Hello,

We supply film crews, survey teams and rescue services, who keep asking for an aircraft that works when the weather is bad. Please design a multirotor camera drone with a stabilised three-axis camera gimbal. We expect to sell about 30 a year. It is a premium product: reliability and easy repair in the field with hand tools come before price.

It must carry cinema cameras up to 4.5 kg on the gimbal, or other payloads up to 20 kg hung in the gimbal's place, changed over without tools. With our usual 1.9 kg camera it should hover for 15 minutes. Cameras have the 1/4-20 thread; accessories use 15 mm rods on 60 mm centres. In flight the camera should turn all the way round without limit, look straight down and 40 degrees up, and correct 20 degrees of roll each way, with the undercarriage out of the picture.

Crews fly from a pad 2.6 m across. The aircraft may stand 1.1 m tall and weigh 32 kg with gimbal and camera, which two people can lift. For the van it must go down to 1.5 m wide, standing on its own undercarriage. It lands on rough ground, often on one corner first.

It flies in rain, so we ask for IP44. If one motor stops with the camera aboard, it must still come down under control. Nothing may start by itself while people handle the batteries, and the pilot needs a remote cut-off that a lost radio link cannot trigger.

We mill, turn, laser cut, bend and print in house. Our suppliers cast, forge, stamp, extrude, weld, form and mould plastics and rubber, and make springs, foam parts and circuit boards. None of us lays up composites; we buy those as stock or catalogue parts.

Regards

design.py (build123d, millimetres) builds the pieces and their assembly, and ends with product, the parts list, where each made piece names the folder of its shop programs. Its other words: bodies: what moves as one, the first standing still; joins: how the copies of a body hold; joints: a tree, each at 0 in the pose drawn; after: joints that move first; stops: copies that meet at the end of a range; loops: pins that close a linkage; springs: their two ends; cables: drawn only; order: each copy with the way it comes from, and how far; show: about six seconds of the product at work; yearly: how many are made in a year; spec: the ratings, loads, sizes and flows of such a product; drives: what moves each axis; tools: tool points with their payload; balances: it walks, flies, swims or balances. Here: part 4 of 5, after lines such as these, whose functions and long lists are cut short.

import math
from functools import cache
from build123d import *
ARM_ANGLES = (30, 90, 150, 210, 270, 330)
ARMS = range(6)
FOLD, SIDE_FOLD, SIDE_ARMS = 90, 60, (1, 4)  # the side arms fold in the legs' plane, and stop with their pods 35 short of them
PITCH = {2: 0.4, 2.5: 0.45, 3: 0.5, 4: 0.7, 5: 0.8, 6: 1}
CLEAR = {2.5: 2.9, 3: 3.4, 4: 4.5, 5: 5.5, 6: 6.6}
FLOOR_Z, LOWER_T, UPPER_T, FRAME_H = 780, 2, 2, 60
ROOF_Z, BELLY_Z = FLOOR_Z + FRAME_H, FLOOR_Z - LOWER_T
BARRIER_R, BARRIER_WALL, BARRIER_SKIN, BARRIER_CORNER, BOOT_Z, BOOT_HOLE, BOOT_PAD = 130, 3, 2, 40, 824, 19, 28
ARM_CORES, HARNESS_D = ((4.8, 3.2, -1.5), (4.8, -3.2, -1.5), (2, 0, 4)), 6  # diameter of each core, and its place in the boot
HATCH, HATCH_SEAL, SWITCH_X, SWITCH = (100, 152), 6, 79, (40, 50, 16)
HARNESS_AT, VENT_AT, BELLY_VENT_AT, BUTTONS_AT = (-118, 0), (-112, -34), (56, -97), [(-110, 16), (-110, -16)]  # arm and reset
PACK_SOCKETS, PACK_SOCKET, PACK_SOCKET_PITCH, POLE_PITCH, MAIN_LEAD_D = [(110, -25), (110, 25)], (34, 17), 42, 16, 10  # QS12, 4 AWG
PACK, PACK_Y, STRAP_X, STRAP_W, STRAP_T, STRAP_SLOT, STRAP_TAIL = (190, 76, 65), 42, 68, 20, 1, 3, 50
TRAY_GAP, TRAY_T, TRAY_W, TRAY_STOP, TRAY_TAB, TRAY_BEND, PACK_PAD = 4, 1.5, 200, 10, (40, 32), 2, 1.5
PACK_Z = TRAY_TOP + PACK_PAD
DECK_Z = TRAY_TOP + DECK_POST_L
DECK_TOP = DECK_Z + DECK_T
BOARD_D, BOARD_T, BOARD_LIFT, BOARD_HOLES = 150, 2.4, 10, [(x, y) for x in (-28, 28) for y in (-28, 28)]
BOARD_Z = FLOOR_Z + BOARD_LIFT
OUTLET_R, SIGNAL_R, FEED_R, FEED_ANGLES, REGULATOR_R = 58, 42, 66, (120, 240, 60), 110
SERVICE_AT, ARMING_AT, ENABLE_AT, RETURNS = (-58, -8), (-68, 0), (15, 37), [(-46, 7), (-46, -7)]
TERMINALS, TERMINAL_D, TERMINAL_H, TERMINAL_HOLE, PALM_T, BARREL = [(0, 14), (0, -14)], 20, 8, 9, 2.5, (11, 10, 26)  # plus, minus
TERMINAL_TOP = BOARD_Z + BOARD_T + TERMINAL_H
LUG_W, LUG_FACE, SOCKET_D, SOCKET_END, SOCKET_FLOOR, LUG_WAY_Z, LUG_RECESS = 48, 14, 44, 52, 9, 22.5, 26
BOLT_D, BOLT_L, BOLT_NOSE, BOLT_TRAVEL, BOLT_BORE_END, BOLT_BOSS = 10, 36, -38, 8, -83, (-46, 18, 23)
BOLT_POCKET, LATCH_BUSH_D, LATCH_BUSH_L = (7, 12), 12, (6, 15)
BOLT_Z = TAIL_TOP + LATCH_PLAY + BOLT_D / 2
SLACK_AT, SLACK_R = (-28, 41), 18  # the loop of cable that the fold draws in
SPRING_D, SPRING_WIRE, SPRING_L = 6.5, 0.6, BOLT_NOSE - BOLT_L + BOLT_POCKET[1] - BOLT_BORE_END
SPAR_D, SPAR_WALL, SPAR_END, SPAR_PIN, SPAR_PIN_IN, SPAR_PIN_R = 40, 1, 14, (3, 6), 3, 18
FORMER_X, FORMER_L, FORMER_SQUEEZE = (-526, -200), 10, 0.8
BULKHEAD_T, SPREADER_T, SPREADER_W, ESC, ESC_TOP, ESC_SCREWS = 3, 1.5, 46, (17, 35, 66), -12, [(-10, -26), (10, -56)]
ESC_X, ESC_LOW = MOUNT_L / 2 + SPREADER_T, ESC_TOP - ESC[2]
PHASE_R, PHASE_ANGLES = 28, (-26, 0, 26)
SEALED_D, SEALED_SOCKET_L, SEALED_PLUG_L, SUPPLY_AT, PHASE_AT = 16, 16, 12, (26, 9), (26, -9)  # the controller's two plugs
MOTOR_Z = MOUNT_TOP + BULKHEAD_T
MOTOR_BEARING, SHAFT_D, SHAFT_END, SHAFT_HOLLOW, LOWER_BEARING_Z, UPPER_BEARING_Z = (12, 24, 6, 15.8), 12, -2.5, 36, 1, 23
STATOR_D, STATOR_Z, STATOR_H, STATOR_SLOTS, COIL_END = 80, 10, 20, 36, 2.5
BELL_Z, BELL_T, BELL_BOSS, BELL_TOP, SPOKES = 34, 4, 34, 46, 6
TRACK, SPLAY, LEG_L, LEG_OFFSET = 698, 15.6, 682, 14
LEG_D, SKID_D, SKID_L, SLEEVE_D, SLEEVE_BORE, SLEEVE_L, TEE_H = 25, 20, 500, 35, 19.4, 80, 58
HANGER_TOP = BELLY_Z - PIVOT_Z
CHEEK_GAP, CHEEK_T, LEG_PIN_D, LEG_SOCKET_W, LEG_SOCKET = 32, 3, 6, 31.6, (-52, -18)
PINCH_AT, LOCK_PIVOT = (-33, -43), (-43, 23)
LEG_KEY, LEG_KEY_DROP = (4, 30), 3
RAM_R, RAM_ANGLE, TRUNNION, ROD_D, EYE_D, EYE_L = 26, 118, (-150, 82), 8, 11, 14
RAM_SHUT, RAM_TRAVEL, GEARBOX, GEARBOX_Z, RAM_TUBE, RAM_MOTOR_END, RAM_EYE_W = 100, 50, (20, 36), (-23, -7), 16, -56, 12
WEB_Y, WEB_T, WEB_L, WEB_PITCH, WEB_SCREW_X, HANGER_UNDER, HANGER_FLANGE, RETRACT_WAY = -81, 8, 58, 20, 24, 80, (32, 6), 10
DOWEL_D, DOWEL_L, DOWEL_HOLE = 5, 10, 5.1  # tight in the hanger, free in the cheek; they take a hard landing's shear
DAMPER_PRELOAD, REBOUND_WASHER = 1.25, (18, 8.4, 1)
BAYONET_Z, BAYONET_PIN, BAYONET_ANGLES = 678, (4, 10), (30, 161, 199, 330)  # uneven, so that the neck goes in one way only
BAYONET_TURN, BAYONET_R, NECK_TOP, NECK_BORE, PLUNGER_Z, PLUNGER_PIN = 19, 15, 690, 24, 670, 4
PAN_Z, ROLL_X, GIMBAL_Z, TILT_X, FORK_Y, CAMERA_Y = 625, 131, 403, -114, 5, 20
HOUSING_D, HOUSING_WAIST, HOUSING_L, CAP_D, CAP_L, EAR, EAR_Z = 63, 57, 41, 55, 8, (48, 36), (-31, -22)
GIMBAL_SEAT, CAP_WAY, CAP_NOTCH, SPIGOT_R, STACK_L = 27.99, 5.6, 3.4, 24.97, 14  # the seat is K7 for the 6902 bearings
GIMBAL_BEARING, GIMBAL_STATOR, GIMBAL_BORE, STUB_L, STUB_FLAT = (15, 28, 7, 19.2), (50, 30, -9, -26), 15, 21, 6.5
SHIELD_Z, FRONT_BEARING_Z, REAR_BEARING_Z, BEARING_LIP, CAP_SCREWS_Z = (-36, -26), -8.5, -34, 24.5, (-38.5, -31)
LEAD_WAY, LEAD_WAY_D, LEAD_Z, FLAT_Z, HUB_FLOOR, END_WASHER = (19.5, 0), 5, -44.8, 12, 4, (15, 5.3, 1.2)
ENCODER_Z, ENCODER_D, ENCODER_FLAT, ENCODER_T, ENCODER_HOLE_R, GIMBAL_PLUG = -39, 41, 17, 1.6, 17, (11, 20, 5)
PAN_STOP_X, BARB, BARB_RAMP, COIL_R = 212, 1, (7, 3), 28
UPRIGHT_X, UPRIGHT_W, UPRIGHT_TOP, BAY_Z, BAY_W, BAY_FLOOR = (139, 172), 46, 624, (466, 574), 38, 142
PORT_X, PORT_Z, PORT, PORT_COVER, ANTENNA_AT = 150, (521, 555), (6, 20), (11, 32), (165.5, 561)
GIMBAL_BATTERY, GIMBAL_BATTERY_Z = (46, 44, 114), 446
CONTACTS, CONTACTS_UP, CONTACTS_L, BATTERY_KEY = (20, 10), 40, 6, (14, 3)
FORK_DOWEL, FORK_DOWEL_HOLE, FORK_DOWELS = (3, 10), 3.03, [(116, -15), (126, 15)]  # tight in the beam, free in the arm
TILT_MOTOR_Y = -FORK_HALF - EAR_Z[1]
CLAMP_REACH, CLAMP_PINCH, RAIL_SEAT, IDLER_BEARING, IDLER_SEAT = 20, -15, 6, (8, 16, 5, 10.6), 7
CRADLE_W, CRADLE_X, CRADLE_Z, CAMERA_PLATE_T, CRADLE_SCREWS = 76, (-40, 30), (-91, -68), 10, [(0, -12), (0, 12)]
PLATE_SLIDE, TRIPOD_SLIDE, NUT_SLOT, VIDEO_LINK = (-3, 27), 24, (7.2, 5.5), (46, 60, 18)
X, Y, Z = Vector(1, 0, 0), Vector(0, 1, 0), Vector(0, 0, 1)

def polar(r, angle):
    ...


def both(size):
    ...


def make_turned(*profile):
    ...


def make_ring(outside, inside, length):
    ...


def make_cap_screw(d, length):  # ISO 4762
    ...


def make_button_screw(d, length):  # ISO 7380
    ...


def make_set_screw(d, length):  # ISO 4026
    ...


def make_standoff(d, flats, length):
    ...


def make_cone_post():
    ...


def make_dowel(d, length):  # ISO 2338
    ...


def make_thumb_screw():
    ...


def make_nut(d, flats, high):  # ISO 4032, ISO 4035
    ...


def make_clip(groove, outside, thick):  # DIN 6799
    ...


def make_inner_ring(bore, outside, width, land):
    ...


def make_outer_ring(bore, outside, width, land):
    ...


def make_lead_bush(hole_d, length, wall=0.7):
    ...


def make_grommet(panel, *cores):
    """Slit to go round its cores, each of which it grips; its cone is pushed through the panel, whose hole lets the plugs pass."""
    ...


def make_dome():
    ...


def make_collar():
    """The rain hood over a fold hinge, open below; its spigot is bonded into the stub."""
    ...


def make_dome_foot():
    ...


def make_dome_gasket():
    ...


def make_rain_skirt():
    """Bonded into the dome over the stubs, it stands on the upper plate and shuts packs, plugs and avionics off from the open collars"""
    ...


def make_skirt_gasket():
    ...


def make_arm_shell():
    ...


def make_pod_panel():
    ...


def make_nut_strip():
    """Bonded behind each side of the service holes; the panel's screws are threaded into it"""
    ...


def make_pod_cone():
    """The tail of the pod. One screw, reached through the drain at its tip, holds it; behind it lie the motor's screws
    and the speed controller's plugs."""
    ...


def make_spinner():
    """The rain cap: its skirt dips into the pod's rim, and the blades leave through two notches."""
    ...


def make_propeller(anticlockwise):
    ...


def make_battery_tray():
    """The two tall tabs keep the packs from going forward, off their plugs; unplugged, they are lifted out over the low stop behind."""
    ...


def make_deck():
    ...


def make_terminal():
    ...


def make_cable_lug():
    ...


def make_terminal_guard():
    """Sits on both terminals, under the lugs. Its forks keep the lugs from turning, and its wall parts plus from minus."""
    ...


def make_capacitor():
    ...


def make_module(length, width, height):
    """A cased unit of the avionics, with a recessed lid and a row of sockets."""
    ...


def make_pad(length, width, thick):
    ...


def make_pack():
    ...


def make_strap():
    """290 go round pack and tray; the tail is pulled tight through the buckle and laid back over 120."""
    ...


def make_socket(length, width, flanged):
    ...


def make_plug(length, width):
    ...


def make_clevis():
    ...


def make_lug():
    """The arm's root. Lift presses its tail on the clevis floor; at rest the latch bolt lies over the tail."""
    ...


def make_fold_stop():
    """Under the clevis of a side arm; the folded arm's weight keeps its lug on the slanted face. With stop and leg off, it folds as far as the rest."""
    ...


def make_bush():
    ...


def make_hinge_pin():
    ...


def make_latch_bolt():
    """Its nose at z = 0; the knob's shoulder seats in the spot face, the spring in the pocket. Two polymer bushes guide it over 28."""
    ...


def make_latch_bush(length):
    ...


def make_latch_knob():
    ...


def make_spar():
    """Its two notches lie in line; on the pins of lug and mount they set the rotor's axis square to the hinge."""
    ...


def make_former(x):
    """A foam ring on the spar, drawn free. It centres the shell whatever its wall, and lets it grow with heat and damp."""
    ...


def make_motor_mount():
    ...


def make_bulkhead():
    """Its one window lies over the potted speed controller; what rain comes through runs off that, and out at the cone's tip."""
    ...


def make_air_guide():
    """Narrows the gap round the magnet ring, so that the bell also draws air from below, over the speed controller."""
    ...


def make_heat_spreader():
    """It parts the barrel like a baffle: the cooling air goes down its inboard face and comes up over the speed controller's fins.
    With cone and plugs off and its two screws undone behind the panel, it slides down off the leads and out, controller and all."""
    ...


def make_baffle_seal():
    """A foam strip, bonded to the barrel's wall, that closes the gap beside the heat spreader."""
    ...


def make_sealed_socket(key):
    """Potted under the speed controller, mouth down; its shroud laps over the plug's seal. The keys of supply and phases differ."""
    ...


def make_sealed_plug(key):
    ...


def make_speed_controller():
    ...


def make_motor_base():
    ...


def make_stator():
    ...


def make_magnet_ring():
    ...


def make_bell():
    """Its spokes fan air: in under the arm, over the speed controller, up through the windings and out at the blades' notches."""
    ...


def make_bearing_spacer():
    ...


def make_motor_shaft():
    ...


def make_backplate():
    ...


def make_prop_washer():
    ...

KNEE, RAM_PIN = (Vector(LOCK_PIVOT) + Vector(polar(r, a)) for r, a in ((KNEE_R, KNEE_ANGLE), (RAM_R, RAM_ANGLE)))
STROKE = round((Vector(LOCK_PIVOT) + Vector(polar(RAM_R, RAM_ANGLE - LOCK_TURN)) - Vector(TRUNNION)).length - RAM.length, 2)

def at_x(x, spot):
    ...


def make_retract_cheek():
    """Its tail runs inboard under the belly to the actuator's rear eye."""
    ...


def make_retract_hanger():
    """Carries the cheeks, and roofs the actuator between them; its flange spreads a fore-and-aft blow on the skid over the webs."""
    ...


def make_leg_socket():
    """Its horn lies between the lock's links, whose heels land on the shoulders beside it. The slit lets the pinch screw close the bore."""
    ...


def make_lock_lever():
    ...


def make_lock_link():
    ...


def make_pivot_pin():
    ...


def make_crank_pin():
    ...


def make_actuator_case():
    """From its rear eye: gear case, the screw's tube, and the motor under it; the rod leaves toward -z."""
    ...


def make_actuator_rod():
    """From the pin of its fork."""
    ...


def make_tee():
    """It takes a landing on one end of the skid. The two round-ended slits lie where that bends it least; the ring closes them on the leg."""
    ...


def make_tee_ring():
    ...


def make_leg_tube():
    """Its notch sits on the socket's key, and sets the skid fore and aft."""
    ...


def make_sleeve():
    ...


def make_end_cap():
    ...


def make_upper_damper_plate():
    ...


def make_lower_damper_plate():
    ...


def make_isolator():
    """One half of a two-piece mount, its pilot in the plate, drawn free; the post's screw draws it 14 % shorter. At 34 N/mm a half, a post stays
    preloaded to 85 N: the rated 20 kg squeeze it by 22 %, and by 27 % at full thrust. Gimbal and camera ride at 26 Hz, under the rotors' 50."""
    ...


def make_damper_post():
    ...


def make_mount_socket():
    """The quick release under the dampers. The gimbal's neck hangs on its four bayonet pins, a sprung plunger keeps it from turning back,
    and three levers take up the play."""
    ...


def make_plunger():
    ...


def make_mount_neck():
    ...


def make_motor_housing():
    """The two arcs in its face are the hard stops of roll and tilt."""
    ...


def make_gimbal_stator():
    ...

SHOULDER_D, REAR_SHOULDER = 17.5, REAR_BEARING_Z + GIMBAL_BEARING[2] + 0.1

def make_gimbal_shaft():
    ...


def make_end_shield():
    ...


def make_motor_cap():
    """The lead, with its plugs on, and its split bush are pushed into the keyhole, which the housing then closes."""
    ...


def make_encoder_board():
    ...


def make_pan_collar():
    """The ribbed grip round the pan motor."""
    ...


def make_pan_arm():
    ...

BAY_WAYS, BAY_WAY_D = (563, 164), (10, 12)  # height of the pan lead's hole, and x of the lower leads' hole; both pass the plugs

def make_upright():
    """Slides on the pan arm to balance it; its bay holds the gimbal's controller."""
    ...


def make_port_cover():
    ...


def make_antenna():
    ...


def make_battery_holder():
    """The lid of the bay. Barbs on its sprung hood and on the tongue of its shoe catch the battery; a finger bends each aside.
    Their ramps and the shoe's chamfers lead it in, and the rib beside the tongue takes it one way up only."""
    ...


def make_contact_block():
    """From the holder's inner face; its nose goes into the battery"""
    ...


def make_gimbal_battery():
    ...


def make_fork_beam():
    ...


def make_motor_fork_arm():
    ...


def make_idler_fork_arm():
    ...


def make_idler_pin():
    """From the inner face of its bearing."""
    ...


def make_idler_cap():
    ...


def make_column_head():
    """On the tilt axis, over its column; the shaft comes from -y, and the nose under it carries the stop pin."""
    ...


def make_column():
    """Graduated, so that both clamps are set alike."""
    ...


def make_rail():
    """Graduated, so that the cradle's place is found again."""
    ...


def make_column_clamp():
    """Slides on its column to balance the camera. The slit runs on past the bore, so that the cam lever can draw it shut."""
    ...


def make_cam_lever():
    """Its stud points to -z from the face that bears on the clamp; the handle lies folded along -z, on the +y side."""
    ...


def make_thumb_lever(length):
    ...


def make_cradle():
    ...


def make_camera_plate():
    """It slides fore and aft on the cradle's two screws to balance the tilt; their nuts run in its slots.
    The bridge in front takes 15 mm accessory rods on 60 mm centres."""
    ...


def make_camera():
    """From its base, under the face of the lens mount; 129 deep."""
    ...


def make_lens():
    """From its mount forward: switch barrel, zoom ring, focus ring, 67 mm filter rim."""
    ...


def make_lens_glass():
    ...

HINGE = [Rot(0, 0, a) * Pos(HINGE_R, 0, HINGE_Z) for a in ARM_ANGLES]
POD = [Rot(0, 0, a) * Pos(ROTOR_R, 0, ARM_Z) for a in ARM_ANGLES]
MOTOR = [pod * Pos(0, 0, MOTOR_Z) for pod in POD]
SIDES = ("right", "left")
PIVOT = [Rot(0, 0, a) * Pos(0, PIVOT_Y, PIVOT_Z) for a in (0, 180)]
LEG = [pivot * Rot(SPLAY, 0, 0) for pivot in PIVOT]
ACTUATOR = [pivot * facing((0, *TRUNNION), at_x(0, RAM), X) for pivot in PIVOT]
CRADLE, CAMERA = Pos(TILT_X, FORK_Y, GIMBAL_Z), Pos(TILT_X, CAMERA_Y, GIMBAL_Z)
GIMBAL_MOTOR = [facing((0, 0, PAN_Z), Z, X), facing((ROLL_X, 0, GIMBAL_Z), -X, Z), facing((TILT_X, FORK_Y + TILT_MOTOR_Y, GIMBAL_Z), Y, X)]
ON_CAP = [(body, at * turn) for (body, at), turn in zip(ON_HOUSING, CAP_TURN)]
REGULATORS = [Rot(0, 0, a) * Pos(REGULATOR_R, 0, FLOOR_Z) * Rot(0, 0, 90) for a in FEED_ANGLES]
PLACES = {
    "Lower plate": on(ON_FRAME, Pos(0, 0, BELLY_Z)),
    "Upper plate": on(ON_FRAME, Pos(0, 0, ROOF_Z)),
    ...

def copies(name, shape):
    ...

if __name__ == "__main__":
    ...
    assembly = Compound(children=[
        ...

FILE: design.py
        *copies("Arm plug", make_plug(16, 8)),  # Arm plug
        *copies("Avionics regulator", make_module(46, 24, 14)),  # Avionics regulator
        *copies("Retract driver", make_module(46, 24, 14)),  # Retract driver
        *copies("Main terminal", make_terminal()),  # Main terminal
        *copies("Terminal guard", make_terminal_guard()),  # Terminal guard
        *copies("Bus capacitor", make_capacitor()),  # Bus capacitor
        *copies("Main cable lug", make_cable_lug()),  # Main cable lug
        *copies("Terminal screw", make_cap_screw(6, 10)),  # Terminal screw
        *copies("Main switch", make_module(*SWITCH)),  # Main switch

        *copies("Pack socket", make_socket(*PACK_SOCKET, True)),  # Pack socket
        *copies("Pack socket screw", make_button_screw(3, 6)),  # Pack socket screw
        *copies("Pack plug", make_plug(*PACK_SOCKET)),  # Pack plug
        *copies("Tray spacer", make_standoff(4, 8, 4)),  # Tray spacer
        *copies("Battery tray", make_battery_tray()),  # Battery tray
        *copies("Tray screw", make_button_screw(4, 16)),  # Tray screw
        *copies("Deck post", make_standoff(4, 7, 80)),  # Deck post
        *copies("Pack pad", make_pad(186, 74, PACK_PAD)),  # Pack pad
        *copies("Battery pack", make_pack()),  # Battery pack
        *copies("Pack strap", make_strap()),  # Pack strap
        *copies("Avionics deck", make_deck()),  # Avionics deck
        *copies("Deck screw, thread lock", make_button_screw(4, 10)),  # Deck screw, thread lock
        *copies("Controller pad", make_pad(46, 76, 4)),  # Controller pad
        *copies("Flight controller", make_module(50, 82, 16)),  # Flight controller
        *copies("Satellite receiver", make_turned((0, 0), (27, 0), (27, 16, 6), (0, 16))),  # Satellite receiver
        *copies("Control receiver", make_module(44, 26, 12)),  # Control receiver
        *copies("Telemetry radio", make_module(52, 28, 13)),  # Telemetry radio
        *copies("Dome", make_dome()),  # Dome
        *copies("Collar", make_collar()),  # Collar
        *copies("Dome foot", make_dome_foot()),  # Dome foot
        *copies("Dome gasket", make_dome_gasket()),  # Dome gasket
        *copies("Rain skirt", make_rain_skirt()),  # Rain skirt
        *copies("Skirt gasket", make_skirt_gasket()),  # Skirt gasket
        *copies("Dome insert", make_turned((2, -8), (2.5, -8), (2.5, 0), (2, 0))),  # Dome insert
        *copies("Dome screw", make_thumb_screw()),  # Dome screw
        *copies("Clevis", make_clevis()),  # Clevis
        *copies("Fold stop", make_fold_stop()),  # Fold stop
        *copies("Fold stop screw, thread lock", make_button_screw(4, 12)),  # Fold stop screw, thread lock
        *copies("Hinge pin", make_hinge_pin()),  # Hinge pin
        *copies("Hinge clip", make_clip(6, 12, 0.7)),  # Hinge clip
        *copies("Latch front bush", make_latch_bush(LATCH_BUSH_L[0])),  # Latch front bush
        *copies("Latch rear bush", make_latch_bush(LATCH_BUSH_L[1])),  # Latch rear bush
        *copies("Latch spring", make_ring(SPRING_D, SPRING_D - 2 * SPRING_WIRE, SPRING_L)),  # Latch spring
        *copies("Latch bolt", make_latch_bolt()),  # Latch bolt
        *copies("Latch knob", make_latch_knob()),  # Latch knob
        *copies("Arm lug", make_lug()),  # Arm lug
        *copies("Hinge bush", make_bush()),  # Hinge bush
        *copies("Lug bush", make_grommet(BARRIER_WALL, *ARM_CORES)),  # Lug bush
        *copies("Spar pin", make_dowel(*SPAR_PIN)),  # Spar pin
        *copies("Spar", make_spar()),  # Spar
        *copies("Root former", make_former(FORMER_X[0])),  # Root former
        *copies("Outer former", make_former(FORMER_X[1])),  # Outer former
        *copies("Arm shell", make_arm_shell()),  # Arm shell
        *copies("Pod cone", make_pod_cone()),  # Pod cone
        *copies("Cone post", make_cone_post()),  # Cone post
        *copies("Cone screw, thread lock", make_button_screw(3, 10)),  # Cone screw, thread lock
        *copies("Pod panel", make_pod_panel()),  # Pod panel
        *copies("Nut strip", make_nut_strip()),  # Nut strip
        *copies("Panel screw", make_turned((0, -9.5), (0.3, -9.5), (1.1, -7.7), (1.1, 0), (2.1, 0), (2.1, 1), (1.4, 1.8), (0, 1.8))),  # Panel screw
        *copies("Motor mount", make_motor_mount()),  # Motor mount
        *copies("Bulkhead", make_bulkhead()),  # Bulkhead
        *copies("Air guide", make_air_guide()),  # Air guide
        *copies("Motor screw, thread lock", make_cap_screw(4, 14)),  # Motor screw, thread lock
        *copies("Heat spreader", make_heat_spreader()),  # Heat spreader
        *copies("Baffle seal", make_baffle_seal()),  # Baffle seal
        *copies("Spreader screw", make_button_screw(3, 8)),  # Spreader screw
        *copies("Speed controller", make_speed_controller()),  # Speed controller
        *copies("Controller screw, thread lock", make_button_screw(3, 8)),  # Controller screw, thread lock
        *copies("Phase socket", make_sealed_socket(2)),  # Phase socket
        *copies("Phase plug", make_sealed_plug(2)),  # Phase plug
        *copies("Supply socket", make_sealed_socket(4)),  # Supply socket
        *copies("Supply plug", make_sealed_plug(4)),  # Supply plug
        *copies("Motor base", make_motor_base()),  # Motor base
        *copies("Phase bush", make_lead_bush(9, 6)),  # Phase bush
        *copies("Rotor stator", make_stator()),  # Rotor stator
        *copies("Motor bearing outer ring", make_outer_ring(*MOTOR_BEARING)),  # Motor bearing outer ring
        *copies("Bearing spacer", make_bearing_spacer()),  # Bearing spacer
        *copies("Motor bearing inner ring", make_inner_ring(*MOTOR_BEARING)),  # Motor bearing inner ring
        *copies("Magnet ring", make_magnet_ring()),  # Magnet ring
        *copies("Motor bell", make_bell()),  # Motor bell
        *copies("Motor shaft", make_motor_shaft()),  # Motor shaft
        *copies("Shaft circlip", make_clip(9, 18.5, 1.1)),  # Shaft circlip
        *copies("Spinner backplate", make_backplate()),  # Spinner backplate
        *copies("Propeller CCW", make_propeller(True)),  # Propeller CCW
        *copies("Propeller CW", make_propeller(False)),  # Propeller CW
        *copies("Hub washer", make_prop_washer()),  # Hub washer
        *copies("Hub screw, thread lock", make_cap_screw(4, 25)),  # Hub screw, thread lock
        *copies("Spinner", make_spinner()),  # Spinner
        *copies("Spinner screw, thread lock", make_cap_screw(2.5, 8)),  # Spinner screw, thread lock
        *copies("Retract hanger", make_retract_hanger()),  # Retract hanger
        *copies("Hanger screw, thread lock", make_cap_screw(4, 16)),  # Hanger screw, thread lock
        *copies("Retract lead bush", make_lead_bush(RETRACT_WAY, 5, 3.5)),  # Retract lead bush
        *copies("Retract cheek", make_retract_cheek()),  # Retract cheek
        *copies("Cheek screw, thread lock", make_button_screw(4, 12)),  # Cheek screw, thread lock
        *copies("Cheek dowel", make_dowel(DOWEL_D, DOWEL_L)),  # Cheek dowel
        *copies("Leg pivot pin", make_pivot_pin()),  # Leg pivot pin
        *copies("Leg pivot clip", make_clip(4, 9, 0.7)),  # Leg pivot clip
        *copies("Retract actuator case", make_actuator_case()),  # Retract actuator case
        *copies("Actuator spacer", make_ring(10, LEG_PIN_D + 0.2, (CHEEK_GAP - RAM_EYE_W) / 2 - 0.1)),  # Actuator spacer
        *copies("Retract actuator rod", make_actuator_rod()),  # Retract actuator rod
        *copies("Leg socket", make_leg_socket()),  # Leg socket
        *copies("Leg key", make_dowel(*LEG_KEY)),  # Leg key
        *copies("Lock lever", make_lock_lever()),  # Lock lever
        *copies("Lock link", make_lock_link()),  # Lock link
        *copies("Crank pin", make_crank_pin()),  # Crank pin
        *copies("Crank clip", make_clip(4, 9, 0.7)),  # Crank clip
        *copies("Leg pinch screw", make_button_screw(4, 30)),  # Leg pinch screw
        *copies("Leg tube", make_leg_tube()),  # Leg tube
        *copies("Skid tee", make_tee()),  # Skid tee
        *copies("Tee ring", make_tee_ring()),  # Tee ring
        *copies("Tee screw, thread lock", make_cap_screw(3, 14)),  # Tee screw, thread lock
        *copies("Skid tube", make_ring(SKID_D, SKID_D - 2, SKID_L)),  # Skid tube
        *copies("Front sleeve", make_sleeve()),  # Front sleeve
        *copies("Rear sleeve", make_sleeve()),  # Rear sleeve
        *copies("Skid cap", make_end_cap()),  # Skid cap
        *copies("Payload standoff", make_standoff(4, 8, 35)),  # Payload standoff
        *copies("Payload screw, thread lock", make_button_screw(4, 12)),  # Payload screw, thread lock
        *copies("Upper damper plate", make_upper_damper_plate()),  # Upper damper plate
        *copies("Lower damper plate", make_lower_damper_plate()),  # Lower damper plate
        *copies("Isolator", make_isolator()),  # Isolator
        *copies("Damper post", make_damper_post()),  # Damper post
        *copies("Rebound washer", make_ring(*REBOUND_WASHER)),  # Rebound washer
        *copies("Damper washer", make_ring(20, CLEAR[4], 3)),  # Damper washer
        *copies("Damper screw, thread lock", make_button_screw(4, 10)),  # Damper screw, thread lock
        *copies("Mount socket", make_mount_socket()),  # Mount socket
        *copies("Mount screw, thread lock", make_button_screw(4, 10)),  # Mount screw, thread lock
        *copies("Mount lever", make_thumb_lever(10)),  # Mount lever
        *copies("Mount neck", make_mount_neck()),  # Mount neck
        *copies("Bayonet pin", make_dowel(*BAYONET_PIN)),  # Bayonet pin
        *copies("Mount plunger", make_plunger()),  # Mount plunger
        *copies("Gimbal motor housing", make_motor_housing()),  # Gimbal motor housing
        *copies("Gimbal stator", make_gimbal_stator()),  # Gimbal stator
        *copies("Gimbal bearing outer ring", make_outer_ring(*GIMBAL_BEARING)),  # Gimbal bearing outer ring
        *copies("End shield", make_end_shield()),  # End shield
        *copies("Shield bush", make_lead_bush(LEAD_WAY_D, SHIELD_Z[1] - SHIELD_Z[0])),  # Shield bush
        *copies("Encoder spacer", make_ring(5, 2.7, SHIELD_Z[0] - ENCODER_Z)),  # Encoder spacer
        *copies("Encoder board", make_encoder_board()),  # Encoder board
        *copies("Encoder screw", make_button_screw(2.5, 10)),  # Encoder screw
        *copies("Gimbal phase plug", make_pad(*GIMBAL_PLUG)),  # Gimbal phase plug
        *copies("Gimbal motor cap", make_motor_cap()),  # Gimbal motor cap
        *copies("Cap bush", make_lead_bush(CAP_WAY, 4)),  # Cap bush
        *copies("Cap screw", make_set_screw(3, 5)),  # Cap screw
        *copies("Ear screw, thread lock", make_cap_screw(4, 20)),  # Ear screw, thread lock
        *copies("Gimbal shaft", make_gimbal_shaft()),  # Gimbal shaft
        *copies("Gimbal rotor", make_ring(GIMBAL_STATOR[1] - 1, SHOULDER_D + 0.06, STACK_L)),  # Gimbal rotor
        *copies("Gimbal bearing inner ring", make_inner_ring(*GIMBAL_BEARING)),  # Gimbal bearing inner ring
        *copies("Encoder magnet", make_turned((0, 0), (3, 0), (3, 3), (0, 3))),  # Encoder magnet
        *copies("Shaft set screw, thread lock", make_set_screw(4, 5)),  # Shaft set screw, thread lock
        *copies("Shaft end washer", make_ring(*END_WASHER)),  # Shaft end washer
        *copies("Shaft end screw, thread lock", make_cap_screw(5, 12)),  # Shaft end screw, thread lock
        *copies("Stop pin", make_dowel(DOWEL_D, DOWEL_L)),  # Stop pin
        *copies("Pan collar", make_pan_collar()),  # Pan collar
        *copies("Pan arm", make_pan_arm()),  # Pan arm
        *copies("Pan arm stop", make_button_screw(3, 6)),  # Pan arm stop
        *copies("Gimbal upright", make_upright()),  # Gimbal upright
        *copies("Upright bush", make_lead_bush(BAY_WAY_D[1], 14, 1.1)),  # Upright bush
        *copies("Pan lead bush", make_lead_bush(BAY_WAY_D[0], 3, 2.9)),  # Pan lead bush
        *copies("Upright lever", make_thumb_lever(6)),  # Upright lever
        *copies("Gimbal controller", make_module(70, 34, 12)),  # Gimbal controller
        *copies("Port cover", make_port_cover()),  # Port cover
        *copies("Gimbal antenna", make_antenna()),  # Gimbal antenna
        *copies("Battery contacts", make_contact_block()),  # Battery contacts
        *copies("Battery holder", make_battery_holder()),  # Battery holder
        *copies("Holder screw", make_button_screw(3, 8)),  # Holder screw
        *copies("Gimbal battery", make_gimbal_battery()),  # Gimbal battery
        *copies("Fork beam", make_fork_beam()),  # Fork beam
        *copies("Motor fork arm", make_motor_fork_arm()),  # Motor fork arm
        *copies("Idler fork arm", make_idler_fork_arm()),  # Idler fork arm
        *copies("Fork dowel", make_dowel(*FORK_DOWEL)),  # Fork dowel
        *copies("Fork screw, thread lock", make_cap_screw(5, 16)),  # Fork screw, thread lock
        *copies("Idler bearing outer ring", make_outer_ring(*IDLER_BEARING)),  # Idler bearing outer ring
        *copies("Idler cap", make_idler_cap()),  # Idler cap
        *copies("Idler bearing inner ring", make_inner_ring(*IDLER_BEARING)),  # Idler bearing inner ring
        *copies("Idler pin", make_idler_pin()),  # Idler pin
        *copies("Idler washer", make_ring(9, 4.3, 0.8)),  # Idler washer
        *copies("Idler screw", make_button_screw(4, 8)),  # Idler screw
        *copies("Idler set screw", make_set_screw(4, 5)),  # Idler set screw
        *copies("Column head", make_column_head()),  # Column head
        *copies("Column", make_column()),  # Column
        *copies("Column cap", make_turned((0, -10), (7.5, -10), (7.5, 0), (12, 0), (12, 5, 1.5), (0, 5))),  # Column cap
        *copies("Column clamp", make_column_clamp()),  # Column clamp
        *copies("Cam lever", make_cam_lever()),  # Cam lever
        *copies("Cradle rail", make_rail()),  # Cradle rail
        *copies("Cradle", make_cradle()),  # Cradle
        *copies("Cradle lever", make_thumb_lever(17)),  # Cradle lever
        *copies("Cradle screw", make_cap_screw(4, 12)),  # Cradle screw
        *copies("Cradle nut", make_nut(4, 7, 3.2)),  # Cradle nut
        *copies("Video link", make_module(*VIDEO_LINK)),  # Video link
        *copies("Camera sensor unit", make_module(28, 72, 9)),  # Camera sensor unit
        *copies("Camera plate", make_camera_plate()),  # Camera plate
        *copies("Rod lever", make_thumb_lever(6)),  # Rod lever
        *copies("Camera screw", make_turned((0, -9.5), (3.175, -9.5), (3.175, 0), (6, 0), (6, 4), (0, 4))),  # Camera screw
        *copies("Camera", make_camera()),  # Camera
        *copies("Lens", make_lens()),  # Lens
        *copies("Lens glass", make_lens_glass()),  # Lens glass
    ])


# ================================================================ the product

ALLOY, ANODISED, DARK_STEEL, CARBON = "aluminium 6061-T6", "#232326 anodised", "blackened steel", "#3a3a3c plastic"
HARD_ALLOY, BLACK_ZINC = "aluminium 7075-T6", "#202022 zinc flake"
GLOSS, ORANGE, RED, BLADE_BLACK = "#0b0b0d gloss paint", "#ff8a12 gloss paint", "#c8202e paint", "#26262a plastic"
ROTOR_KIT = "frameless sensorless brushless outrunner motor 8020, 36N42P, KV120, 44.4 V 2500 W"
GIMBAL_KIT = "frameless brushless torque motor 50 x 14, 14.4 V, 0.55 N m, 1.75 N m peak"
ACTUATOR_NAME = "parallel-drive linear actuator 12 V 10 W, 50 mm stroke, 300 N, self-locking lead screw, fork end, potentiometer and end switches"
CAMERA_KIT = "cinema camera kit: EF-mount body with battery and 18-135 mm zoom lens"


def made(folder, material, finish, **more):
    return {"folder": folder, "material": material, "finish": finish, **more}


def bought(name, finish=None, grams=None, **more):
    return {"bought": name, **({"finish": finish} if finish else {}), **({"grams": grams} if grams else {}), **more}


def thread(male, d, start, end):
    return {"male": male, "d": d, "pitch": PITCH[d], "from": start, "to": end}


def point(frame, *xyz):
    return [round(v, 3) for v in (frame * Pos(*xyz)).position]


def way(frame, direction):
    return [round(v, 5) + 0 for v in (frame * Pos(Vector(direction).normalized())).position - frame.position]


def nth(name, k=0, members=1):
    """The names of the copies that member k of a family has."""
    each = len(PLACES[name]) // members
    return [f"{name}-{k * each + j + 1}" for j in range(each)]


def paired(members, *rows):
    """Joins within each member of a family: (piece, piece, how)."""
    out = []
    for k in range(members):
        for a, b, how in rows:
            first, second = nth(a, k, members), nth(b, k, members)
            out += [[p, q, how] for p, q in (zip(first, second) if len(first) == len(second) else [(p, q) for p in first for q in second])]
    return out


def put(names, direction=None, travel=60, **more):
    return [{"put": names, **({"from": list(direction), "travel": travel} if direction is not None else {}), **more}]


def inserted(names, travel=40, local=Z):
    """Each copy comes along its own axis; those that come the same way share a step."""
    ways = {}
    for name in names:
        piece, _, number = name.rpartition("-")
        ways.setdefault(tuple(way(PLACES[piece][int(number) - 1][1], local)), []).append(name)
    return [step for direction, group in ways.items() for step in put(group, direction, travel)]


def group(name, steps):
    return [{"group": name, "steps": steps}]


def arm_steps(k):
    own, out = lambda name: nth(name, k, 6), Vector(way(POD[k], X))
    bearings, pins = list(zip(own("Motor bearing outer ring"), own("Motor bearing inner ring"))), own("Spar pin")
    return [
        *group(f"bell {k + 1}", [*put(own("Motor bell")), *put(own("Motor shaft"), Z, 70), *put(own("Magnet ring"), -Z, 50)]),
        # The shaft goes through the upper bearing while the base's bore is still open: a tube in that bore backs the inner ring and guides
        # the shaft against the magnets' pull. The lower bearing follows, pressed on both rings at once, with the anvil on the shaft's pilot
        *group(f"motor {k + 1}", [*put(own("Motor base")), *put(list(bearings[1]), -Z, 40), *put(own("Phase bush"), -Z, 15),
                                  *put(own("Rotor stator"), Z, 40), *put([f"@bell {k + 1}"], Z, 50), *put(own("Bearing spacer"), -Z, 40),
                                  *put(list(bearings[0]), -Z, 20), *inserted(own("Shaft circlip"), 20, -X)]),
        *group(f"spar {k + 1}", [*put(own("Arm lug")), *inserted(own("Hinge bush"), 20), *inserted(own("Lug bush"), 60), *inserted(pins[:1], 15),
                                 *put(own("Spar"), out, 50), *put(own("Root former"), out, 560), *put(own("Outer former"), out, 230)]),
        *group(f"controller {k + 1}", [*put(own("Heat spreader")), *put(own("Speed controller"), out, 20),
                                       *inserted(own("Controller screw, thread lock")), *put(own("Phase socket") + own("Supply socket"), -Z, 20)]),
        *group(f"mount {k + 1}", [*put(own("Motor mount")), *inserted(pins[1:], 20)]),
        *group(f"arm {k + 1}", [*put(own("Arm shell")), *put([f"@mount {k + 1}"], Z, 170), *put([f"@spar {k + 1}"], -out, 600),
                                *put(own("Nut strip"), Z, 90), *put(own("Baffle seal"), Z, 140), *put(own("Bulkhead"), Z, 60),
                                *put(own("Air guide"), Z, 40), *put([f"@motor {k + 1}"], Z, 60), *inserted(own("Motor screw, thread lock"), 120),
                                *put([f"@controller {k + 1}"], -Z, 110), *inserted(own("Spreader screw")),
                                *put(own("Phase plug") + own("Supply plug"), -Z, 20),
                                *put(own("Cone post"), -Z, 60), *put(own("Pod cone"), -Z, 110), *inserted(own("Cone screw, thread lock"), 85),
                                *put(own("Pod panel"), out, 30), *inserted(own("Panel screw"), 20)]),
        *put([f"@arm {k + 1}"], out, 80), *inserted(own("Hinge pin"), 75), *inserted(own("Hinge clip"), 15, -X)]


def rotor_steps(k):
    own = lambda name: nth(name, k, 6)
    return [step for names in (own("Spinner backplate"), [f"Propeller {'CW' if k % 2 else 'CCW'}-{k // 2 + 1}"], own("Hub washer"),
                               own("Hub screw, thread lock"), own("Spinner"), own("Spinner screw, thread lock")) for step in put(names, Z, 70)]


def leg_steps(k):
    own, along, down = lambda name: nth(name, k, 2), Vector(way(LEG[k], X)), Vector(way(LEG[k], -Z))
    cheeks, screws, links = own("Retract cheek"), own("Cheek screw, thread lock"), own("Lock link")
    return [
        *group(f"{SIDES[k]} lock", [*put(own("Leg socket")), *inserted(own("Leg key"), 35), *put(own("Lock lever"), Z, 40),
                                    *put(links[:1], -along, 20), *put(links[1:], along, 20),
                                    *put(own("Retract actuator case") + own("Retract actuator rod"), way(ACTUATOR[k], Z), 30),
                                    *inserted(own("Crank pin"), 35), *inserted(own("Crank clip"), 15, -X)]),
        *group(f"{SIDES[k]} retract", [*put(own("Retract hanger")), *inserted(own("Cheek dowel"), 15), *put(cheeks[:1], along, 20),
                                       *inserted(screws[:2]), *put([f"@{SIDES[k]} lock"], -Z, 100),
                                       *put(own("Actuator spacer"), way(ACTUATOR[k], Z), 20), *put(cheeks[1:], -along, 20),
                                       *inserted(own("Leg pivot pin"), 50), *inserted(screws[2:]), *inserted(own("Leg pivot clip"), 15, -X)]),
        *put(own("Retract lead bush"), Z, 25), *put(own("Leg web"), Z, 70), *put([f"@{SIDES[k]} retract"], -Z, 30),
        *inserted(own("Hanger screw, thread lock")),
        *group(f"{SIDES[k]} leg", [*put(own("Skid tee")), *put(own("Skid tube"), along, 290),
                                   *inserted(own("Front sleeve") + own("Rear sleeve"), 90, -Z), *inserted(own("Skid cap"), 25),
                                   *put(own("Tee ring"), -down, 20), *put(own("Leg tube"), -down, 60), *inserted(own("Tee screw, thread lock"))]),
        *put([f"@{SIDES[k]} leg"], down, 45), *inserted(own("Leg pinch screw"))]


def gimbal_motor_steps(k, name):
    own, back = lambda piece: nth(piece, k, 3), Vector(way(GIMBAL_MOTOR[k], -Z))
    front, rear = zip(own("Gimbal bearing outer ring"), own("Gimbal bearing inner ring"))
    return [
        *group(f"{name} shaft", [*put(own("Gimbal shaft")), *put(own("Gimbal rotor"), back, 30), *put(own("Encoder magnet"), back, 10)]),
        *group(f"{name} cap", [*put(own("Gimbal motor cap")), *inserted(own("Cap bush"), 15)]),
        *group(f"{name} motor", [*put(own("Gimbal motor housing")), *put(list(front), back, 45), *put(own("Gimbal stator"), back, 40),
                                 *put([f"@{name} shaft"], back, 70), *put(list(rear), back, 20),
                                 *[step for piece in ("End shield", "Shield bush", "Encoder spacer", "Encoder board", "Encoder screw",
                                                      "Gimbal phase plug") for step in put(own(piece), back, 25)],
                                 *put([f"@{name} cap"], back, 25), *inserted(own("Cap screw"), 15)])]


def gimbal_steps():
    ears, flats = [nth("Ear screw, thread lock", k, 3) for k in range(3)], nth("Shaft set screw, thread lock")
    return [
        *[step for k, name in enumerate(("pan", "roll", "tilt")) for step in gimbal_motor_steps(k, name)],
        *group("camera", [*put(nth("Camera plate")), *put(nth("Cradle nut"), Z, 15), *put(nth("Camera") + nth("Lens") + nth("Lens glass"), Z, 20),
                          *put(nth("Camera screw"), -Z, 20), *inserted(nth("Rod lever"), 15)]),
        *group("cradle", [*put(nth("Cradle")), *put(nth("Cradle rail"), Y, 160), *inserted(nth("Cradle lever"), 25),
                          *put(nth("Camera sensor unit"), -Z, 15), *put(nth("Video link"), X, 20), *inserted(nth("Column clamp"), 30, -Y),
                          *put(nth("Column"), Z, 70), *put(nth("Column head"), Z, 45), *put(nth("Column cap"), -Z, 20),
                          *inserted(nth("Cam lever"), 50), *put(nth("Idler pin"), Y, 30), *inserted(nth("Idler set screw"), 15),
                          *put(["Stop pin-2"], -Y, 15)]),
        *group("beam", [*put(nth("Fork beam")), *put(["Stop pin-1"], X, 15), *inserted(nth("Fork dowel"), 15)]),
        *group("holder", [*put(nth("Battery holder")), *put(nth("Battery contacts"), -X, 20)]),
        *group("gimbal", [*put(nth("Gimbal upright")), *put(nth("Upright bush"), path=[[0, 0, 16], [30, 0, 0]]), *inserted(nth("Pan lead bush"), 10),
                          *put(["@roll motor"], X, 70), *inserted(ears[1]), *put(nth("Gimbal controller"), X, 40), *put(["@holder"], X, 20),
                          *inserted(nth("Holder screw"), 70), *inserted(nth("Port cover") + nth("Gimbal antenna"), 15),
                          *put(["@beam"], -X, 35), *inserted(["Shaft end washer-2"]), *inserted(["Shaft end screw, thread lock-2"]),
                          *inserted(flats[1:2], 20),
                          *put(nth("Motor fork arm"), -Y, 20), *inserted(nth("Fork screw, thread lock")[:2]),
                          *put(["@tilt motor"], -Y, 50), *inserted(ears[2]), *put(["@cradle"], Y, 35), *inserted(flats[2:], 15),
                          *put(nth("Idler fork arm"), Y, 30), *inserted(nth("Fork screw, thread lock")[2:]),
                          *put(nth("Idler bearing outer ring") + nth("Idler bearing inner ring"), Y, 20), *put(nth("Idler washer"), Y, 15),
                          *put(nth("Idler screw"), Y, 15),
                          *put(nth("Idler cap"), Y, 15), *put(nth("Pan arm"), -X, 90), *inserted(nth("Pan arm stop"), 15),
                          *inserted(nth("Upright lever"), 15), *put(["@pan motor"], -Z, 55), *inserted(ears[0]),
                          *put(nth("Pan collar"), Z, 30), *put(nth("Mount neck"), Z, 30), *inserted(["Shaft end washer-1"], 50),
                          *inserted(["Shaft end screw, thread lock-1"], 60), *inserted(flats[:1], 25)]),
        *group("socket", [*put(nth("Mount socket")), *inserted(nth("Bayonet pin"), 15)]),
        *group("dampers", [*put(nth("Lower damper plate")), *put(["@socket"], -Z, 20), *inserted(nth("Mount screw, thread lock")),
                           *inserted(nth("Isolator")[:8], 20), *put(nth("Rebound washer")[:4], Z, 15), *put(nth("Damper post"), Z, 25),
                           *put(nth("Rebound washer")[4:], Z, 25), *put(nth("Isolator")[8:12], Z, 25),
                           *put(nth("Upper damper plate"), Z, 25), *put(nth("Isolator")[12:], Z, 20),
                           *inserted(nth("Damper washer"), 15), *inserted(nth("Damper screw, thread lock"), 20)]),
        *put(["@dampers"], -Z, 130), *inserted(nth("Payload screw, thread lock")[4:], 20),
        *put(["@gimbal"], path=[[0, 0, -70], [-520, 0, 0]], turn={"at": [0, 0, BAYONET_Z], "axis": [0, 0, 1], "angle": -BAYONET_TURN}),
        *inserted(nth("Mount plunger") + nth("Mount lever"), 20),
        *put(["@camera"], path=[[0, 0, 25], [-260, 0, 0]]), *inserted(nth("Cradle screw")), *put(nth("Gimbal battery"), X, 70)]


ON_DECK = ("Controller pad", "Satellite receiver", "Control receiver", "Telemetry radio")
ORDER = [
    *put(nth("Lower plate")), *put(nth("Clevis"), Z), *inserted(nth("Frame screw, thread lock")[:24]),
    *inserted(nth("Latch rear bush"), 110), *inserted(nth("Latch front bush"), 80), *inserted(nth("Latch spring"), 110),
    *inserted(nth("Latch bolt"), 90), *inserted(nth("Latch knob")),
    *put(nth("Board standoff"), Z), *inserted(nth("Board screw")[:4]), *put(nth("Payload standoff"), -Z),
    *inserted(nth("Payload screw, thread lock")[:4]), *put(nth("Button seal"), -Z, 10), *put(nth("Arming button") + nth("Reset button"), -Z, 30),
    *put(nth("Button nut"), Z, 25),
    *leg_steps(0), *leg_steps(1),
    *group("power board", [*put(nth("Power board")), *put(nth("Arm socket") + nth("Main terminal") + nth("Bus capacitor"), Z, 20),
                           *put(nth("Terminal guard"), Z, 20)]),
    *put(["@power board"], Z, 70),
    *inserted(nth("Board screw")[4:]),
    *put(nth("Avionics regulator") + nth("Retract driver") + ["Vent membrane-2"], Z, 70), *put(["Barrier gasket-1"], Z, 70),
    *group("barrier", [*put(nth("Water barrier")), *inserted(nth("Arm boot"), 15)]), *put(["@barrier"], Z, 70),
    *[step for k in ARMS for step in arm_steps(k)], *put(nth("Fold stop"), -Z, 15), *inserted(nth("Fold stop screw, thread lock"), 15),
    *put(nth("Arm plug"), Z, 40), *put(["Barrier gasket-2"], Z, 20),
    *group("upper plate", [*put(nth("Upper plate")), *put(nth("Harness grommet") + ["Vent membrane-1"] + nth("Pack socket"), Z, 25),
                           *inserted(nth("Pack socket screw")), *put(nth("Main switch"), -Z, 25),
                           *put(nth("Tray spacer") + nth("Hatch gasket") + nth("Skirt gasket") + nth("Static vent"), Z, 15),
                           *inserted(nth("Tray screw"))]),
    *put(["@upper plate"], Z, 30), *inserted(nth("Frame screw, thread lock")[24:]),
    # Sockets and switch are wired on the bench; their two main leads and the switch's plug are connected through the hatch
    *put(nth("Main cable lug"), Z, 60), *inserted(nth("Terminal screw"), 60),
    # The straps are threaded on the bench, where both sides of the tray are open; they stay in it when the packs are changed
    *group("tray", [*put(nth("Battery tray")), *put(nth("Pack pad"), Z, 40), *put(nth("Battery pack"), path=[[0, 0, 10], [220, 0, 0]]),
                    *put(nth("Pack strap"), in_place="threaded")]),
    *put(["@tray"], Z, 25), *put(nth("Deck post"), Z, 80),
    *group("deck", [*put(nth("Avionics deck")), *put([f"{unit}-1" for unit in ON_DECK], Z, 25), *put(nth("Flight controller"), Z, 25)]),
    *put(["@deck"], Z, 20), *inserted(nth("Deck screw, thread lock")), *put(nth("Pack plug"), Z, 25),
    *group("dome", [*put(nth("Dome")), *put(nth("Rain skirt"), -Z, 130), *put(nth("Collar"), -Z, 100), *put(nth("Dome foot"), -Z, 40),
                    *put(nth("Dome insert"), -Z, 15), *put(nth("Dome gasket"), -Z, 15)]),
    *put(["@dome"], Z, 200), *inserted(nth("Dome screw"), 20), *gimbal_steps(), *[step for k in ARMS for step in rotor_steps(k)]]


def cable(d, finish, *stations):
    """Stations are (body, point); the cable runs through each in the direction from the one before to the one after."""
    spots = [Vector(at) for _, at in stations]
    heading = lambda i: sum(((b - a).normalized() for a, b in zip(spots[max(i - 1, 0):i + 1], spots[max(i - 1, 0) + 1:i + 2])), Vector()).normalized()
    return {"d": d, "finish": f"{finish} rubber", "through": [[body, [round(v, 2) for v in spots[i]], [round(v, 3) for v in heading(i)]] for i,
            (body, _) in enumerate(stations)]}


def run(body, frame, *spots):
    return [(body, point(frame, *spot)) for spot in spots]


def drip_loop(x, y, plug_x, plug_y):
    """Down beside the speed controller at (x, y), round under it, and up into its plug. The supply's loops bow inboard, past the phases'."""
    end, r, bow = ESC_LOW - SEALED_SOCKET_L - SEALED_PLUG_L, (y - plug_y) / 2, -7 if y < 0 else 1
    return [(x, y, ESC_TOP - 12), (x, y, ESC_LOW),
            *[(x + (plug_x - x) * a / 180 + bow * polar(1, a)[1], plug_y + r + u, end - 2 - abs(v)) for a in range(0, 180, 45) for u, v in [polar(r, a)]],
            (plug_x, plug_y, end - 2), (plug_x, plug_y, end)]


def arm_cables(k):
    arm, hinge, pod, flat = f"arm {k + 1}", HINGE[k], POD[k], Rot(0, 0, ARM_ANGLES[k])
    cables = []
    starts = ((OUTLET_R, 3.6, BOARD_Z + 25), (OUTLET_R, -3.6, BOARD_Z + 25), (SIGNAL_R, 0, BOARD_Z + 7))
    loops = ((21, -21, 22.5, 6), (21, -26.5, 22.5, 12), (25, -20, 27, 9))
    for (d, across, up), start, colour, y, lift, loop in zip(ARM_CORES, starts, ("red", "black", "white"), (1, -1, 1), (0, 0, 4), loops):
        signal = lift > 0
        slack = [(SLACK_AT[0] + u, (20 - 1.4 * step) * y, SLACK_AT[1] + v) for step in range(7) for u, v in [polar(SLACK_R - lift, 60 * step - 90)]]
        cables.append(cable(d, colour,
                            *run("frame", flat, start, (start[0] + 4, start[1], BOOT_Z + lift), (76, across, BOOT_Z + 2 + lift),
                                 *[(BARRIER_R + x, across, BOOT_Z + up) for x in (-40, -22, -10, 5, 11)]),
                            *run("frame", hinge, (-62, 10 * y, 32 + 1.3 * lift), (-46, 18 * y, 26 + 1.2 * lift), *slack),
                            *run(arm, hinge, *[(SOCKET_FLOOR + x, across, LUG_WAY_Z + up) for x in (-16, -6, 5)]),
                            *run(arm, pod, (-480, 1.5 * across, 5 + lift), (0, across + 3, 5 + lift), (16, across, 5 + lift),
                                 (loop[0] + 4, across - 14, 2 * lift - across / 2), (loop[0] + 1, loop[1], ESC_TOP), *drip_loop(*loop))))
    for a, loop, colour in zip(PHASE_ANGLES, ((27.5, 21, 29.5, -6), (22, 21, 25, -9), (24, 26.5, 29, -12)), ("red", "yellow", "blue")):
        x, y = polar(PHASE_R, a)
        cables.append(cable(5, colour, *run(arm, pod, (x, y, MOTOR_Z + STATOR_Z - COIL_END), (x, y, MOTOR_Z - 1), (x + 4, 0.8 * y + 4, 14),
                                            (loop[0] + 5, 0.3 * y + 19, 0), *drip_loop(*loop))))
    return cables

def retract_cable(k):
    home, side = Location(), 1 - 2 * k
    bends = [] if k == 0 else [(86, 62, FLOOR_Z + 12), (90, 0, FLOOR_Z + 12), (72, -66, FLOOR_Z + 14), (44, -96, FLOOR_Z + 16)]
    between_webs = [(x * side, WEB_Y, HANGER_TOP + z) for x, z in ((26, 15), (10, 18), (1, 13), (0, 4), (0, -6))]
    return cable(3, "black", *run("frame", home, point(REGULATORS[2], 23 * side, 0, 7), *bends),
                 *run("frame", PIVOT[k], *between_webs, (2, WEB_Y + 2, HANGER_UNDER + 2), (9, WEB_Y - 4, HANGER_UNDER - 6)),
                 *run(f"{SIDES[k]} actuator", ACTUATOR[k], (12, 3, -52), (11, 2, -36), (9.5, 2, GEARBOX_Z[0])))


def frame_cables():
    line = lambda d, colour, *spots: cable(d, colour, *run("frame", Location(), *spots))
    cables, board = [], BOARD_Z + BOARD_T
    for (x, y), side in zip(PACK_SOCKETS, (-1, 1)):
        for dy, colour in zip(both(POLE_PITCH), ("red", "black")):
            close = y + math.copysign(MAIN_LEAD_D / 2, dy)
            cables.append(line(MAIN_LEAD_D, colour, (PACK[0] / 2, close + 14 * side, PACK_Z + 56), (x - 2, close + 7 * side, PACK_Z + 48),
                               (x + 1, y + dy + side, PACK_Z + 30), (x, y + dy, ROOF_Z + UPPER_T + 22)))
    (x, y), under, switch_under, lug = PACK_SOCKETS[1], ROOF_Z + UPPER_T - 8, ROOF_Z - SWITCH[2], TERMINAL_TOP + BARREL[0] / 2 + 0.5
    inner, outer, pole, pair = y - POLE_PITCH / 2, y + POLE_PITCH / 2, TERMINALS[0][1], MAIN_LEAD_D / 2 + 0.5
    # Two flat straps of copper braid, 12 x 3, then the two main leads. The inner poles are the supply, and the series strap lies beside their
    cables += [
        line(3, "blue", (x, -outer, under), (x + 2, 2 - outer, under - 8), (x + 6, -y, under - 11), (x + 7, 0, under - 11), (x + 6, y, under - 11),
             (x + 2, outer - 2, under - 8), (x, outer, under)),
        line(3, "red", (x, inner, under), (x - 1, inner - 2, under - 9), (x - 8, 9, under - 15), (95, pair + 1, under - 15), (93, pair, switch_under)),
        line(MAIN_LEAD_D, "red", (84, pair, switch_under), (77, pair, lug + 5), (58, pair, lug), (36, pole - 1, lug), (BARREL[2], pole, lug)),
        line(MAIN_LEAD_D, "black", (x, -inner, under), (x - 6, 6 - inner, lug + 10), (84, -pair, lug + 2), (58, -pair, lug), (36, 1 - pole, lug),
             (BARREL[2], -pole, lug)),
        line(4, "orange", (SWITCH_X - SWITCH[0] / 2, 4, switch_under + 8), (40, 4, switch_under + 6), (20, 16, switch_under + 2),
             (ENABLE_AT[0], ENABLE_AT[1] - 3, board + 22), (*ENABLE_AT, board + 7))]
    for at, a in zip(REGULATORS, FEED_ANGLES):
        cables.append(line(3, "red", (*polar(FEED_R, a), board + 6), (*polar(72, a), board + 16), (*polar(96, a), board + 16), point(at, 0, 4, 14)))
    cables += [line(3, "orange", point(at, 23 * side, 0, 7), (-86, 64 * side, FLOOR_Z + 16), (-84, 30 * side, board + 18),
                    (x - 6, y + 4 * side, board + 20), (x, y, board + 7)) for at, side, (x, y) in zip(REGULATORS, (1, -1), RETURNS)]
    branch = (-52, 34, DECK_TOP + 13)
    cables += [*[line(3, "grey", (x, y, BELLY_Z + 19), (x + 4, 0.8 * y, BELLY_Z + 26), (x + 16, 0.6 * y, BELLY_Z + 26), (-74, y / 4, board + 12),
                      (ARMING_AT[0], ARMING_AT[1] + y / 8, board + 5)) for x, y in BUTTONS_AT],
               line(HARNESS_D, "grey", (*SERVICE_AT, board + 6), (SERVICE_AT[0] - 6, -8, board + 19), (SERVICE_AT[0] - 20, -5, board + 24),
                    (-100, 0, ROOF_Z - 26), (-112, 0, ROOF_Z - 21),
                    *[(*HARNESS_AT, z) for z in (ROOF_Z - 9, ROOF_Z - 4, ROOF_Z + 12, DECK_Z - 30, DECK_Z - 12)], (-108, 16, DECK_TOP + 12),
                    (-84, 34, DECK_TOP + 14), branch),
               line(5, "grey", branch, (-38, 30, DECK_TOP + 12.5), (-25, 26, DECK_TOP + 12)),
               line(3, "orange", branch, (-38, 56, DECK_TOP + 9), (-22, 66, DECK_TOP + 6)),
               line(3, "black", (-41, 0, DECK_TOP + 8), (-25, 0, DECK_TOP + 12)),
               *[line(3, "black", (0, 41 * side, DECK_TOP + 10), (0, 53 * side, DECK_TOP + 7)) for side in (-1, 1)]]
    return cables


def gimbal_cables():
    home, x, rim, cap_x, contacts = Location(), BAY_WAYS[1], CAP_D / 2, ROLL_X - LEAD_Z, GIMBAL_BATTERY_Z + CONTACTS_UP
    # The pan motor's lead bows to the side under the pan arm: 175 long between its bushes, it follows the upright to its stop, 150 away
    bow = [(129, 3, 564), (120, 18, 567), (111, 42, 572), (98, 55, 576), (84, 58, 578), (70, 54, 579), (58, 40, 580), (49, 16, 580), (40, 3, 580)]
    cables = [cable(4, "black", *run("pan", home, (149, 0, 555), (147, 0, BAY_WAYS[0] - 2), (142, 0, BAY_WAYS[0]), (136, 0, BAY_WAYS[0]), *bow,
                                     (rim + 3, 0, PAN_Z + LEAD_Z), (17, 0, PAN_Z + LEAD_Z))),
              *[cable(2.8, colour, *run("pan", home, (UPRIGHT_X[1] - 2, y, contacts), (162, y, contacts + 3), (BAY_FLOOR + 12, y, contacts + 10)))
                for colour, y in (("red", 5), ("black", -5))],
              cable(1.2, "black", *run("pan", home, (ANTENNA_AT[0], 4 - UPRIGHT_W / 2, ANTENNA_AT[1]), (163, -12, 558), (BAY_FLOOR + 12, -10, 548)))]
    down = lambda y: run("pan", home, (150, y, 485), (160, y, 476), (x, y, BAY_Z[0]), (x + 1, y, 454), (169, 3 * y, 445),
                         *[(u, math.copysign(v, y), z) for u, v, z in ((169, 24, 434), (172, 36, 418), (174, 37, 396), (cap_x, 27, 370))])
    loom, branch = (104, -24, 370), (22, -86, -64)  # the tilt motor's and the cradle's leads share a sleeve as far as the fork
    cables += [cable(4, "black", *down(2.8), *run("pan", home, (cap_x, 10, 358), (cap_x, 0, 371), (cap_x, 0, GIMBAL_Z - 17))),
               cable(5.5, "black", *down(-2.1), *run("pan", home, (cap_x + 1, -10, 350), (168, -2, 326)),
                     *run("roll", home, (143, 0, 317), (114, -4, 330), (106, -12, 355), loom)),
               cable(4, "black", *run("roll", home, loom, (105, -60, 380), (92, -108, 381), (44, -140, 381), (-40, -150, 381), (-62, -171, 392)),
                     *run("roll", GIMBAL_MOTOR[2], (rim + 8, 0, LEAD_Z), (17, 0, LEAD_Z)))]
    coil = [(TILT_X + u, FORK_Y + TILT_MOTOR_Y + 2 + 0.5 * step, GIMBAL_Z + v) for step in range(15)
            for u, v in [polar(COIL_R + 0.2 * step, -90 - 45 * step)]]  # it winds and unwinds with the tilt
    link = CRADLE_X[1] + VIDEO_LINK[0]
    cables += [cable(3, "black", *run("roll", home, loom, (100, -58, 376), (86, -103, 377), (42, -130, 377), (-50, -127, 376), (-88, -124, 375),
                                      *coil[:8]), *run("tilt", home, *coil[8:]),
                     *run("tilt", CAMERA, (24, -120, -26), (22, -106, -48), branch)),
               cable(3, "black", *run("tilt", CAMERA, branch, (36, -62, -86), (26, -44, -100), (2, -28, -98), (-11, -26, -96))),
               cable(2, "black", *run("tilt", CAMERA, branch, (40, -72, -62), (58, -66, -50), (66, -61, -36), (66, -53, -28))),
               cable(3, "red", *run("tilt", CAMERA, branch, (44, -64, -72), (56, -44, -79), (56, -VIDEO_LINK[1] / 2, -79))),
               cable(4, "black", *run("tilt", CAMERA, (83, -20, -20), (98, -19, -30), (102, -16, -56), (92, -13, -76), (link - 2, -12, -79)))]
    plug = ENCODER_Z - ENCODER_T - GIMBAL_PLUG[2] / 2
    for body, cap in ON_CAP:
        cables += [cable(2.8, "yellow", *run(body, cap, (-17, 0, LEAD_Z), (-10, 3, LEAD_Z - 1), (3 - GIMBAL_PLUG[0] / 2, 4, plug))),
                   cable(2.8, "yellow", *run(body, cap, (3 + GIMBAL_PLUG[0] / 2, 0, plug), (LEAD_WAY[0] - 2, 0, plug), (*LEAD_WAY, SHIELD_Z[0] - 1),
                                             (*LEAD_WAY, GIMBAL_STATOR[3] + 1)))]
    return cables


def arm_joints(k):
    n = k + 1
    return [
        {"name": f"latch {n}", "type": "slide", "on": "frame", "moves": f"latch {n}", "at": point(HINGE[k], BOLT_NOSE, 0, BOLT_Z),
         "axis": way(HINGE[k], -X), "range": [0, BOLT_TRAVEL]},
        {"name": f"arm fold {n}", "type": "hinge", "on": "frame", "moves": f"arm {n}", "at": point(HINGE[k], 0, 0, 0), "axis": way(HINGE[k], Y),
         "range": [0, SIDE_FOLD if k in SIDE_ARMS else FOLD],
         "after": {f"latch {n}": BOLT_TRAVEL}, "holds_by": [f"Latch bolt-{n}", f"Arm lug-{n}"]},
        {"name": f"rotor {n}", "type": "hinge", "on": f"arm {n}", "moves": f"rotor {n}", "at": point(MOTOR[k], 0, 0, BELL_Z), "axis": [0, 0, 1]}]


def leg_joints(k):
    side = SIDES[k]
    return [
        {"name": f"{side} retract", "type": "hinge", "on": "frame", "moves": f"{side} leg", "at": point(PIVOT[k], 0, 0, 0), "axis": way(PIVOT[k], X)},
        {"name": f"{side} leg release", "type": "slide", "on": f"{side} leg", "moves": f"{side} strut",
         "at": point(LEG[k], 0, -LEG_OFFSET, sum(LEG_SOCKET) / 2), "axis": way(LEG[k], -Z), "range": [0, LEG_SOCKET[1] - LEG_SOCKET[0]],
         "comes_out": True, "after": {f"{side} ram": STROKE}, "holds_by": [f"Leg socket-{k + 1}", f"Leg tube-{k + 1}"]},
        {"name": f"{side} trunnion", "type": "hinge", "on": "frame", "moves": f"{side} actuator", "at": point(ACTUATOR[k], 0, 0, 0),
         "axis": way(PIVOT[k], X)},
        {"name": f"{side} ram", "type": "slide", "on": f"{side} actuator", "moves": f"{side} ram", "at": point(ACTUATOR[k], 0, 0, EYE_L - RAM_SHUT),
         "axis": way(ACTUATOR[k], -Z), "range": [0, STROKE]},
        {"name": f"{side} lock", "type": "hinge", "on": "frame", "moves": f"{side} lock", "at": point(PIVOT[k], 0, *LOCK_PIVOT), "axis": way(PIVOT[k], X)},
        {"name": f"{side} knee", "type": "hinge", "on": f"{side} lock", "moves": f"{side} link", "at": point(PIVOT[k], *at_x(0, KNEE)),
         "axis": way(PIVOT[k], X)}]


BODIES = {}
for piece, places in PLACES.items():
    for number, (body, _) in enumerate(places, 1):
        BODIES.setdefault(body, []).append(f"{piece}-{number}")
SPIN = lambda turns: {f"rotor {k + 1}": 360 * turns * (-1) ** k for k in ARMS}
LEGS_UP = {f"{side} ram": STROKE for side in SIDES}

product = {
    "name": "All-weather hexacopter camera drone with three-axis gimbal",
    "yearly": 30,
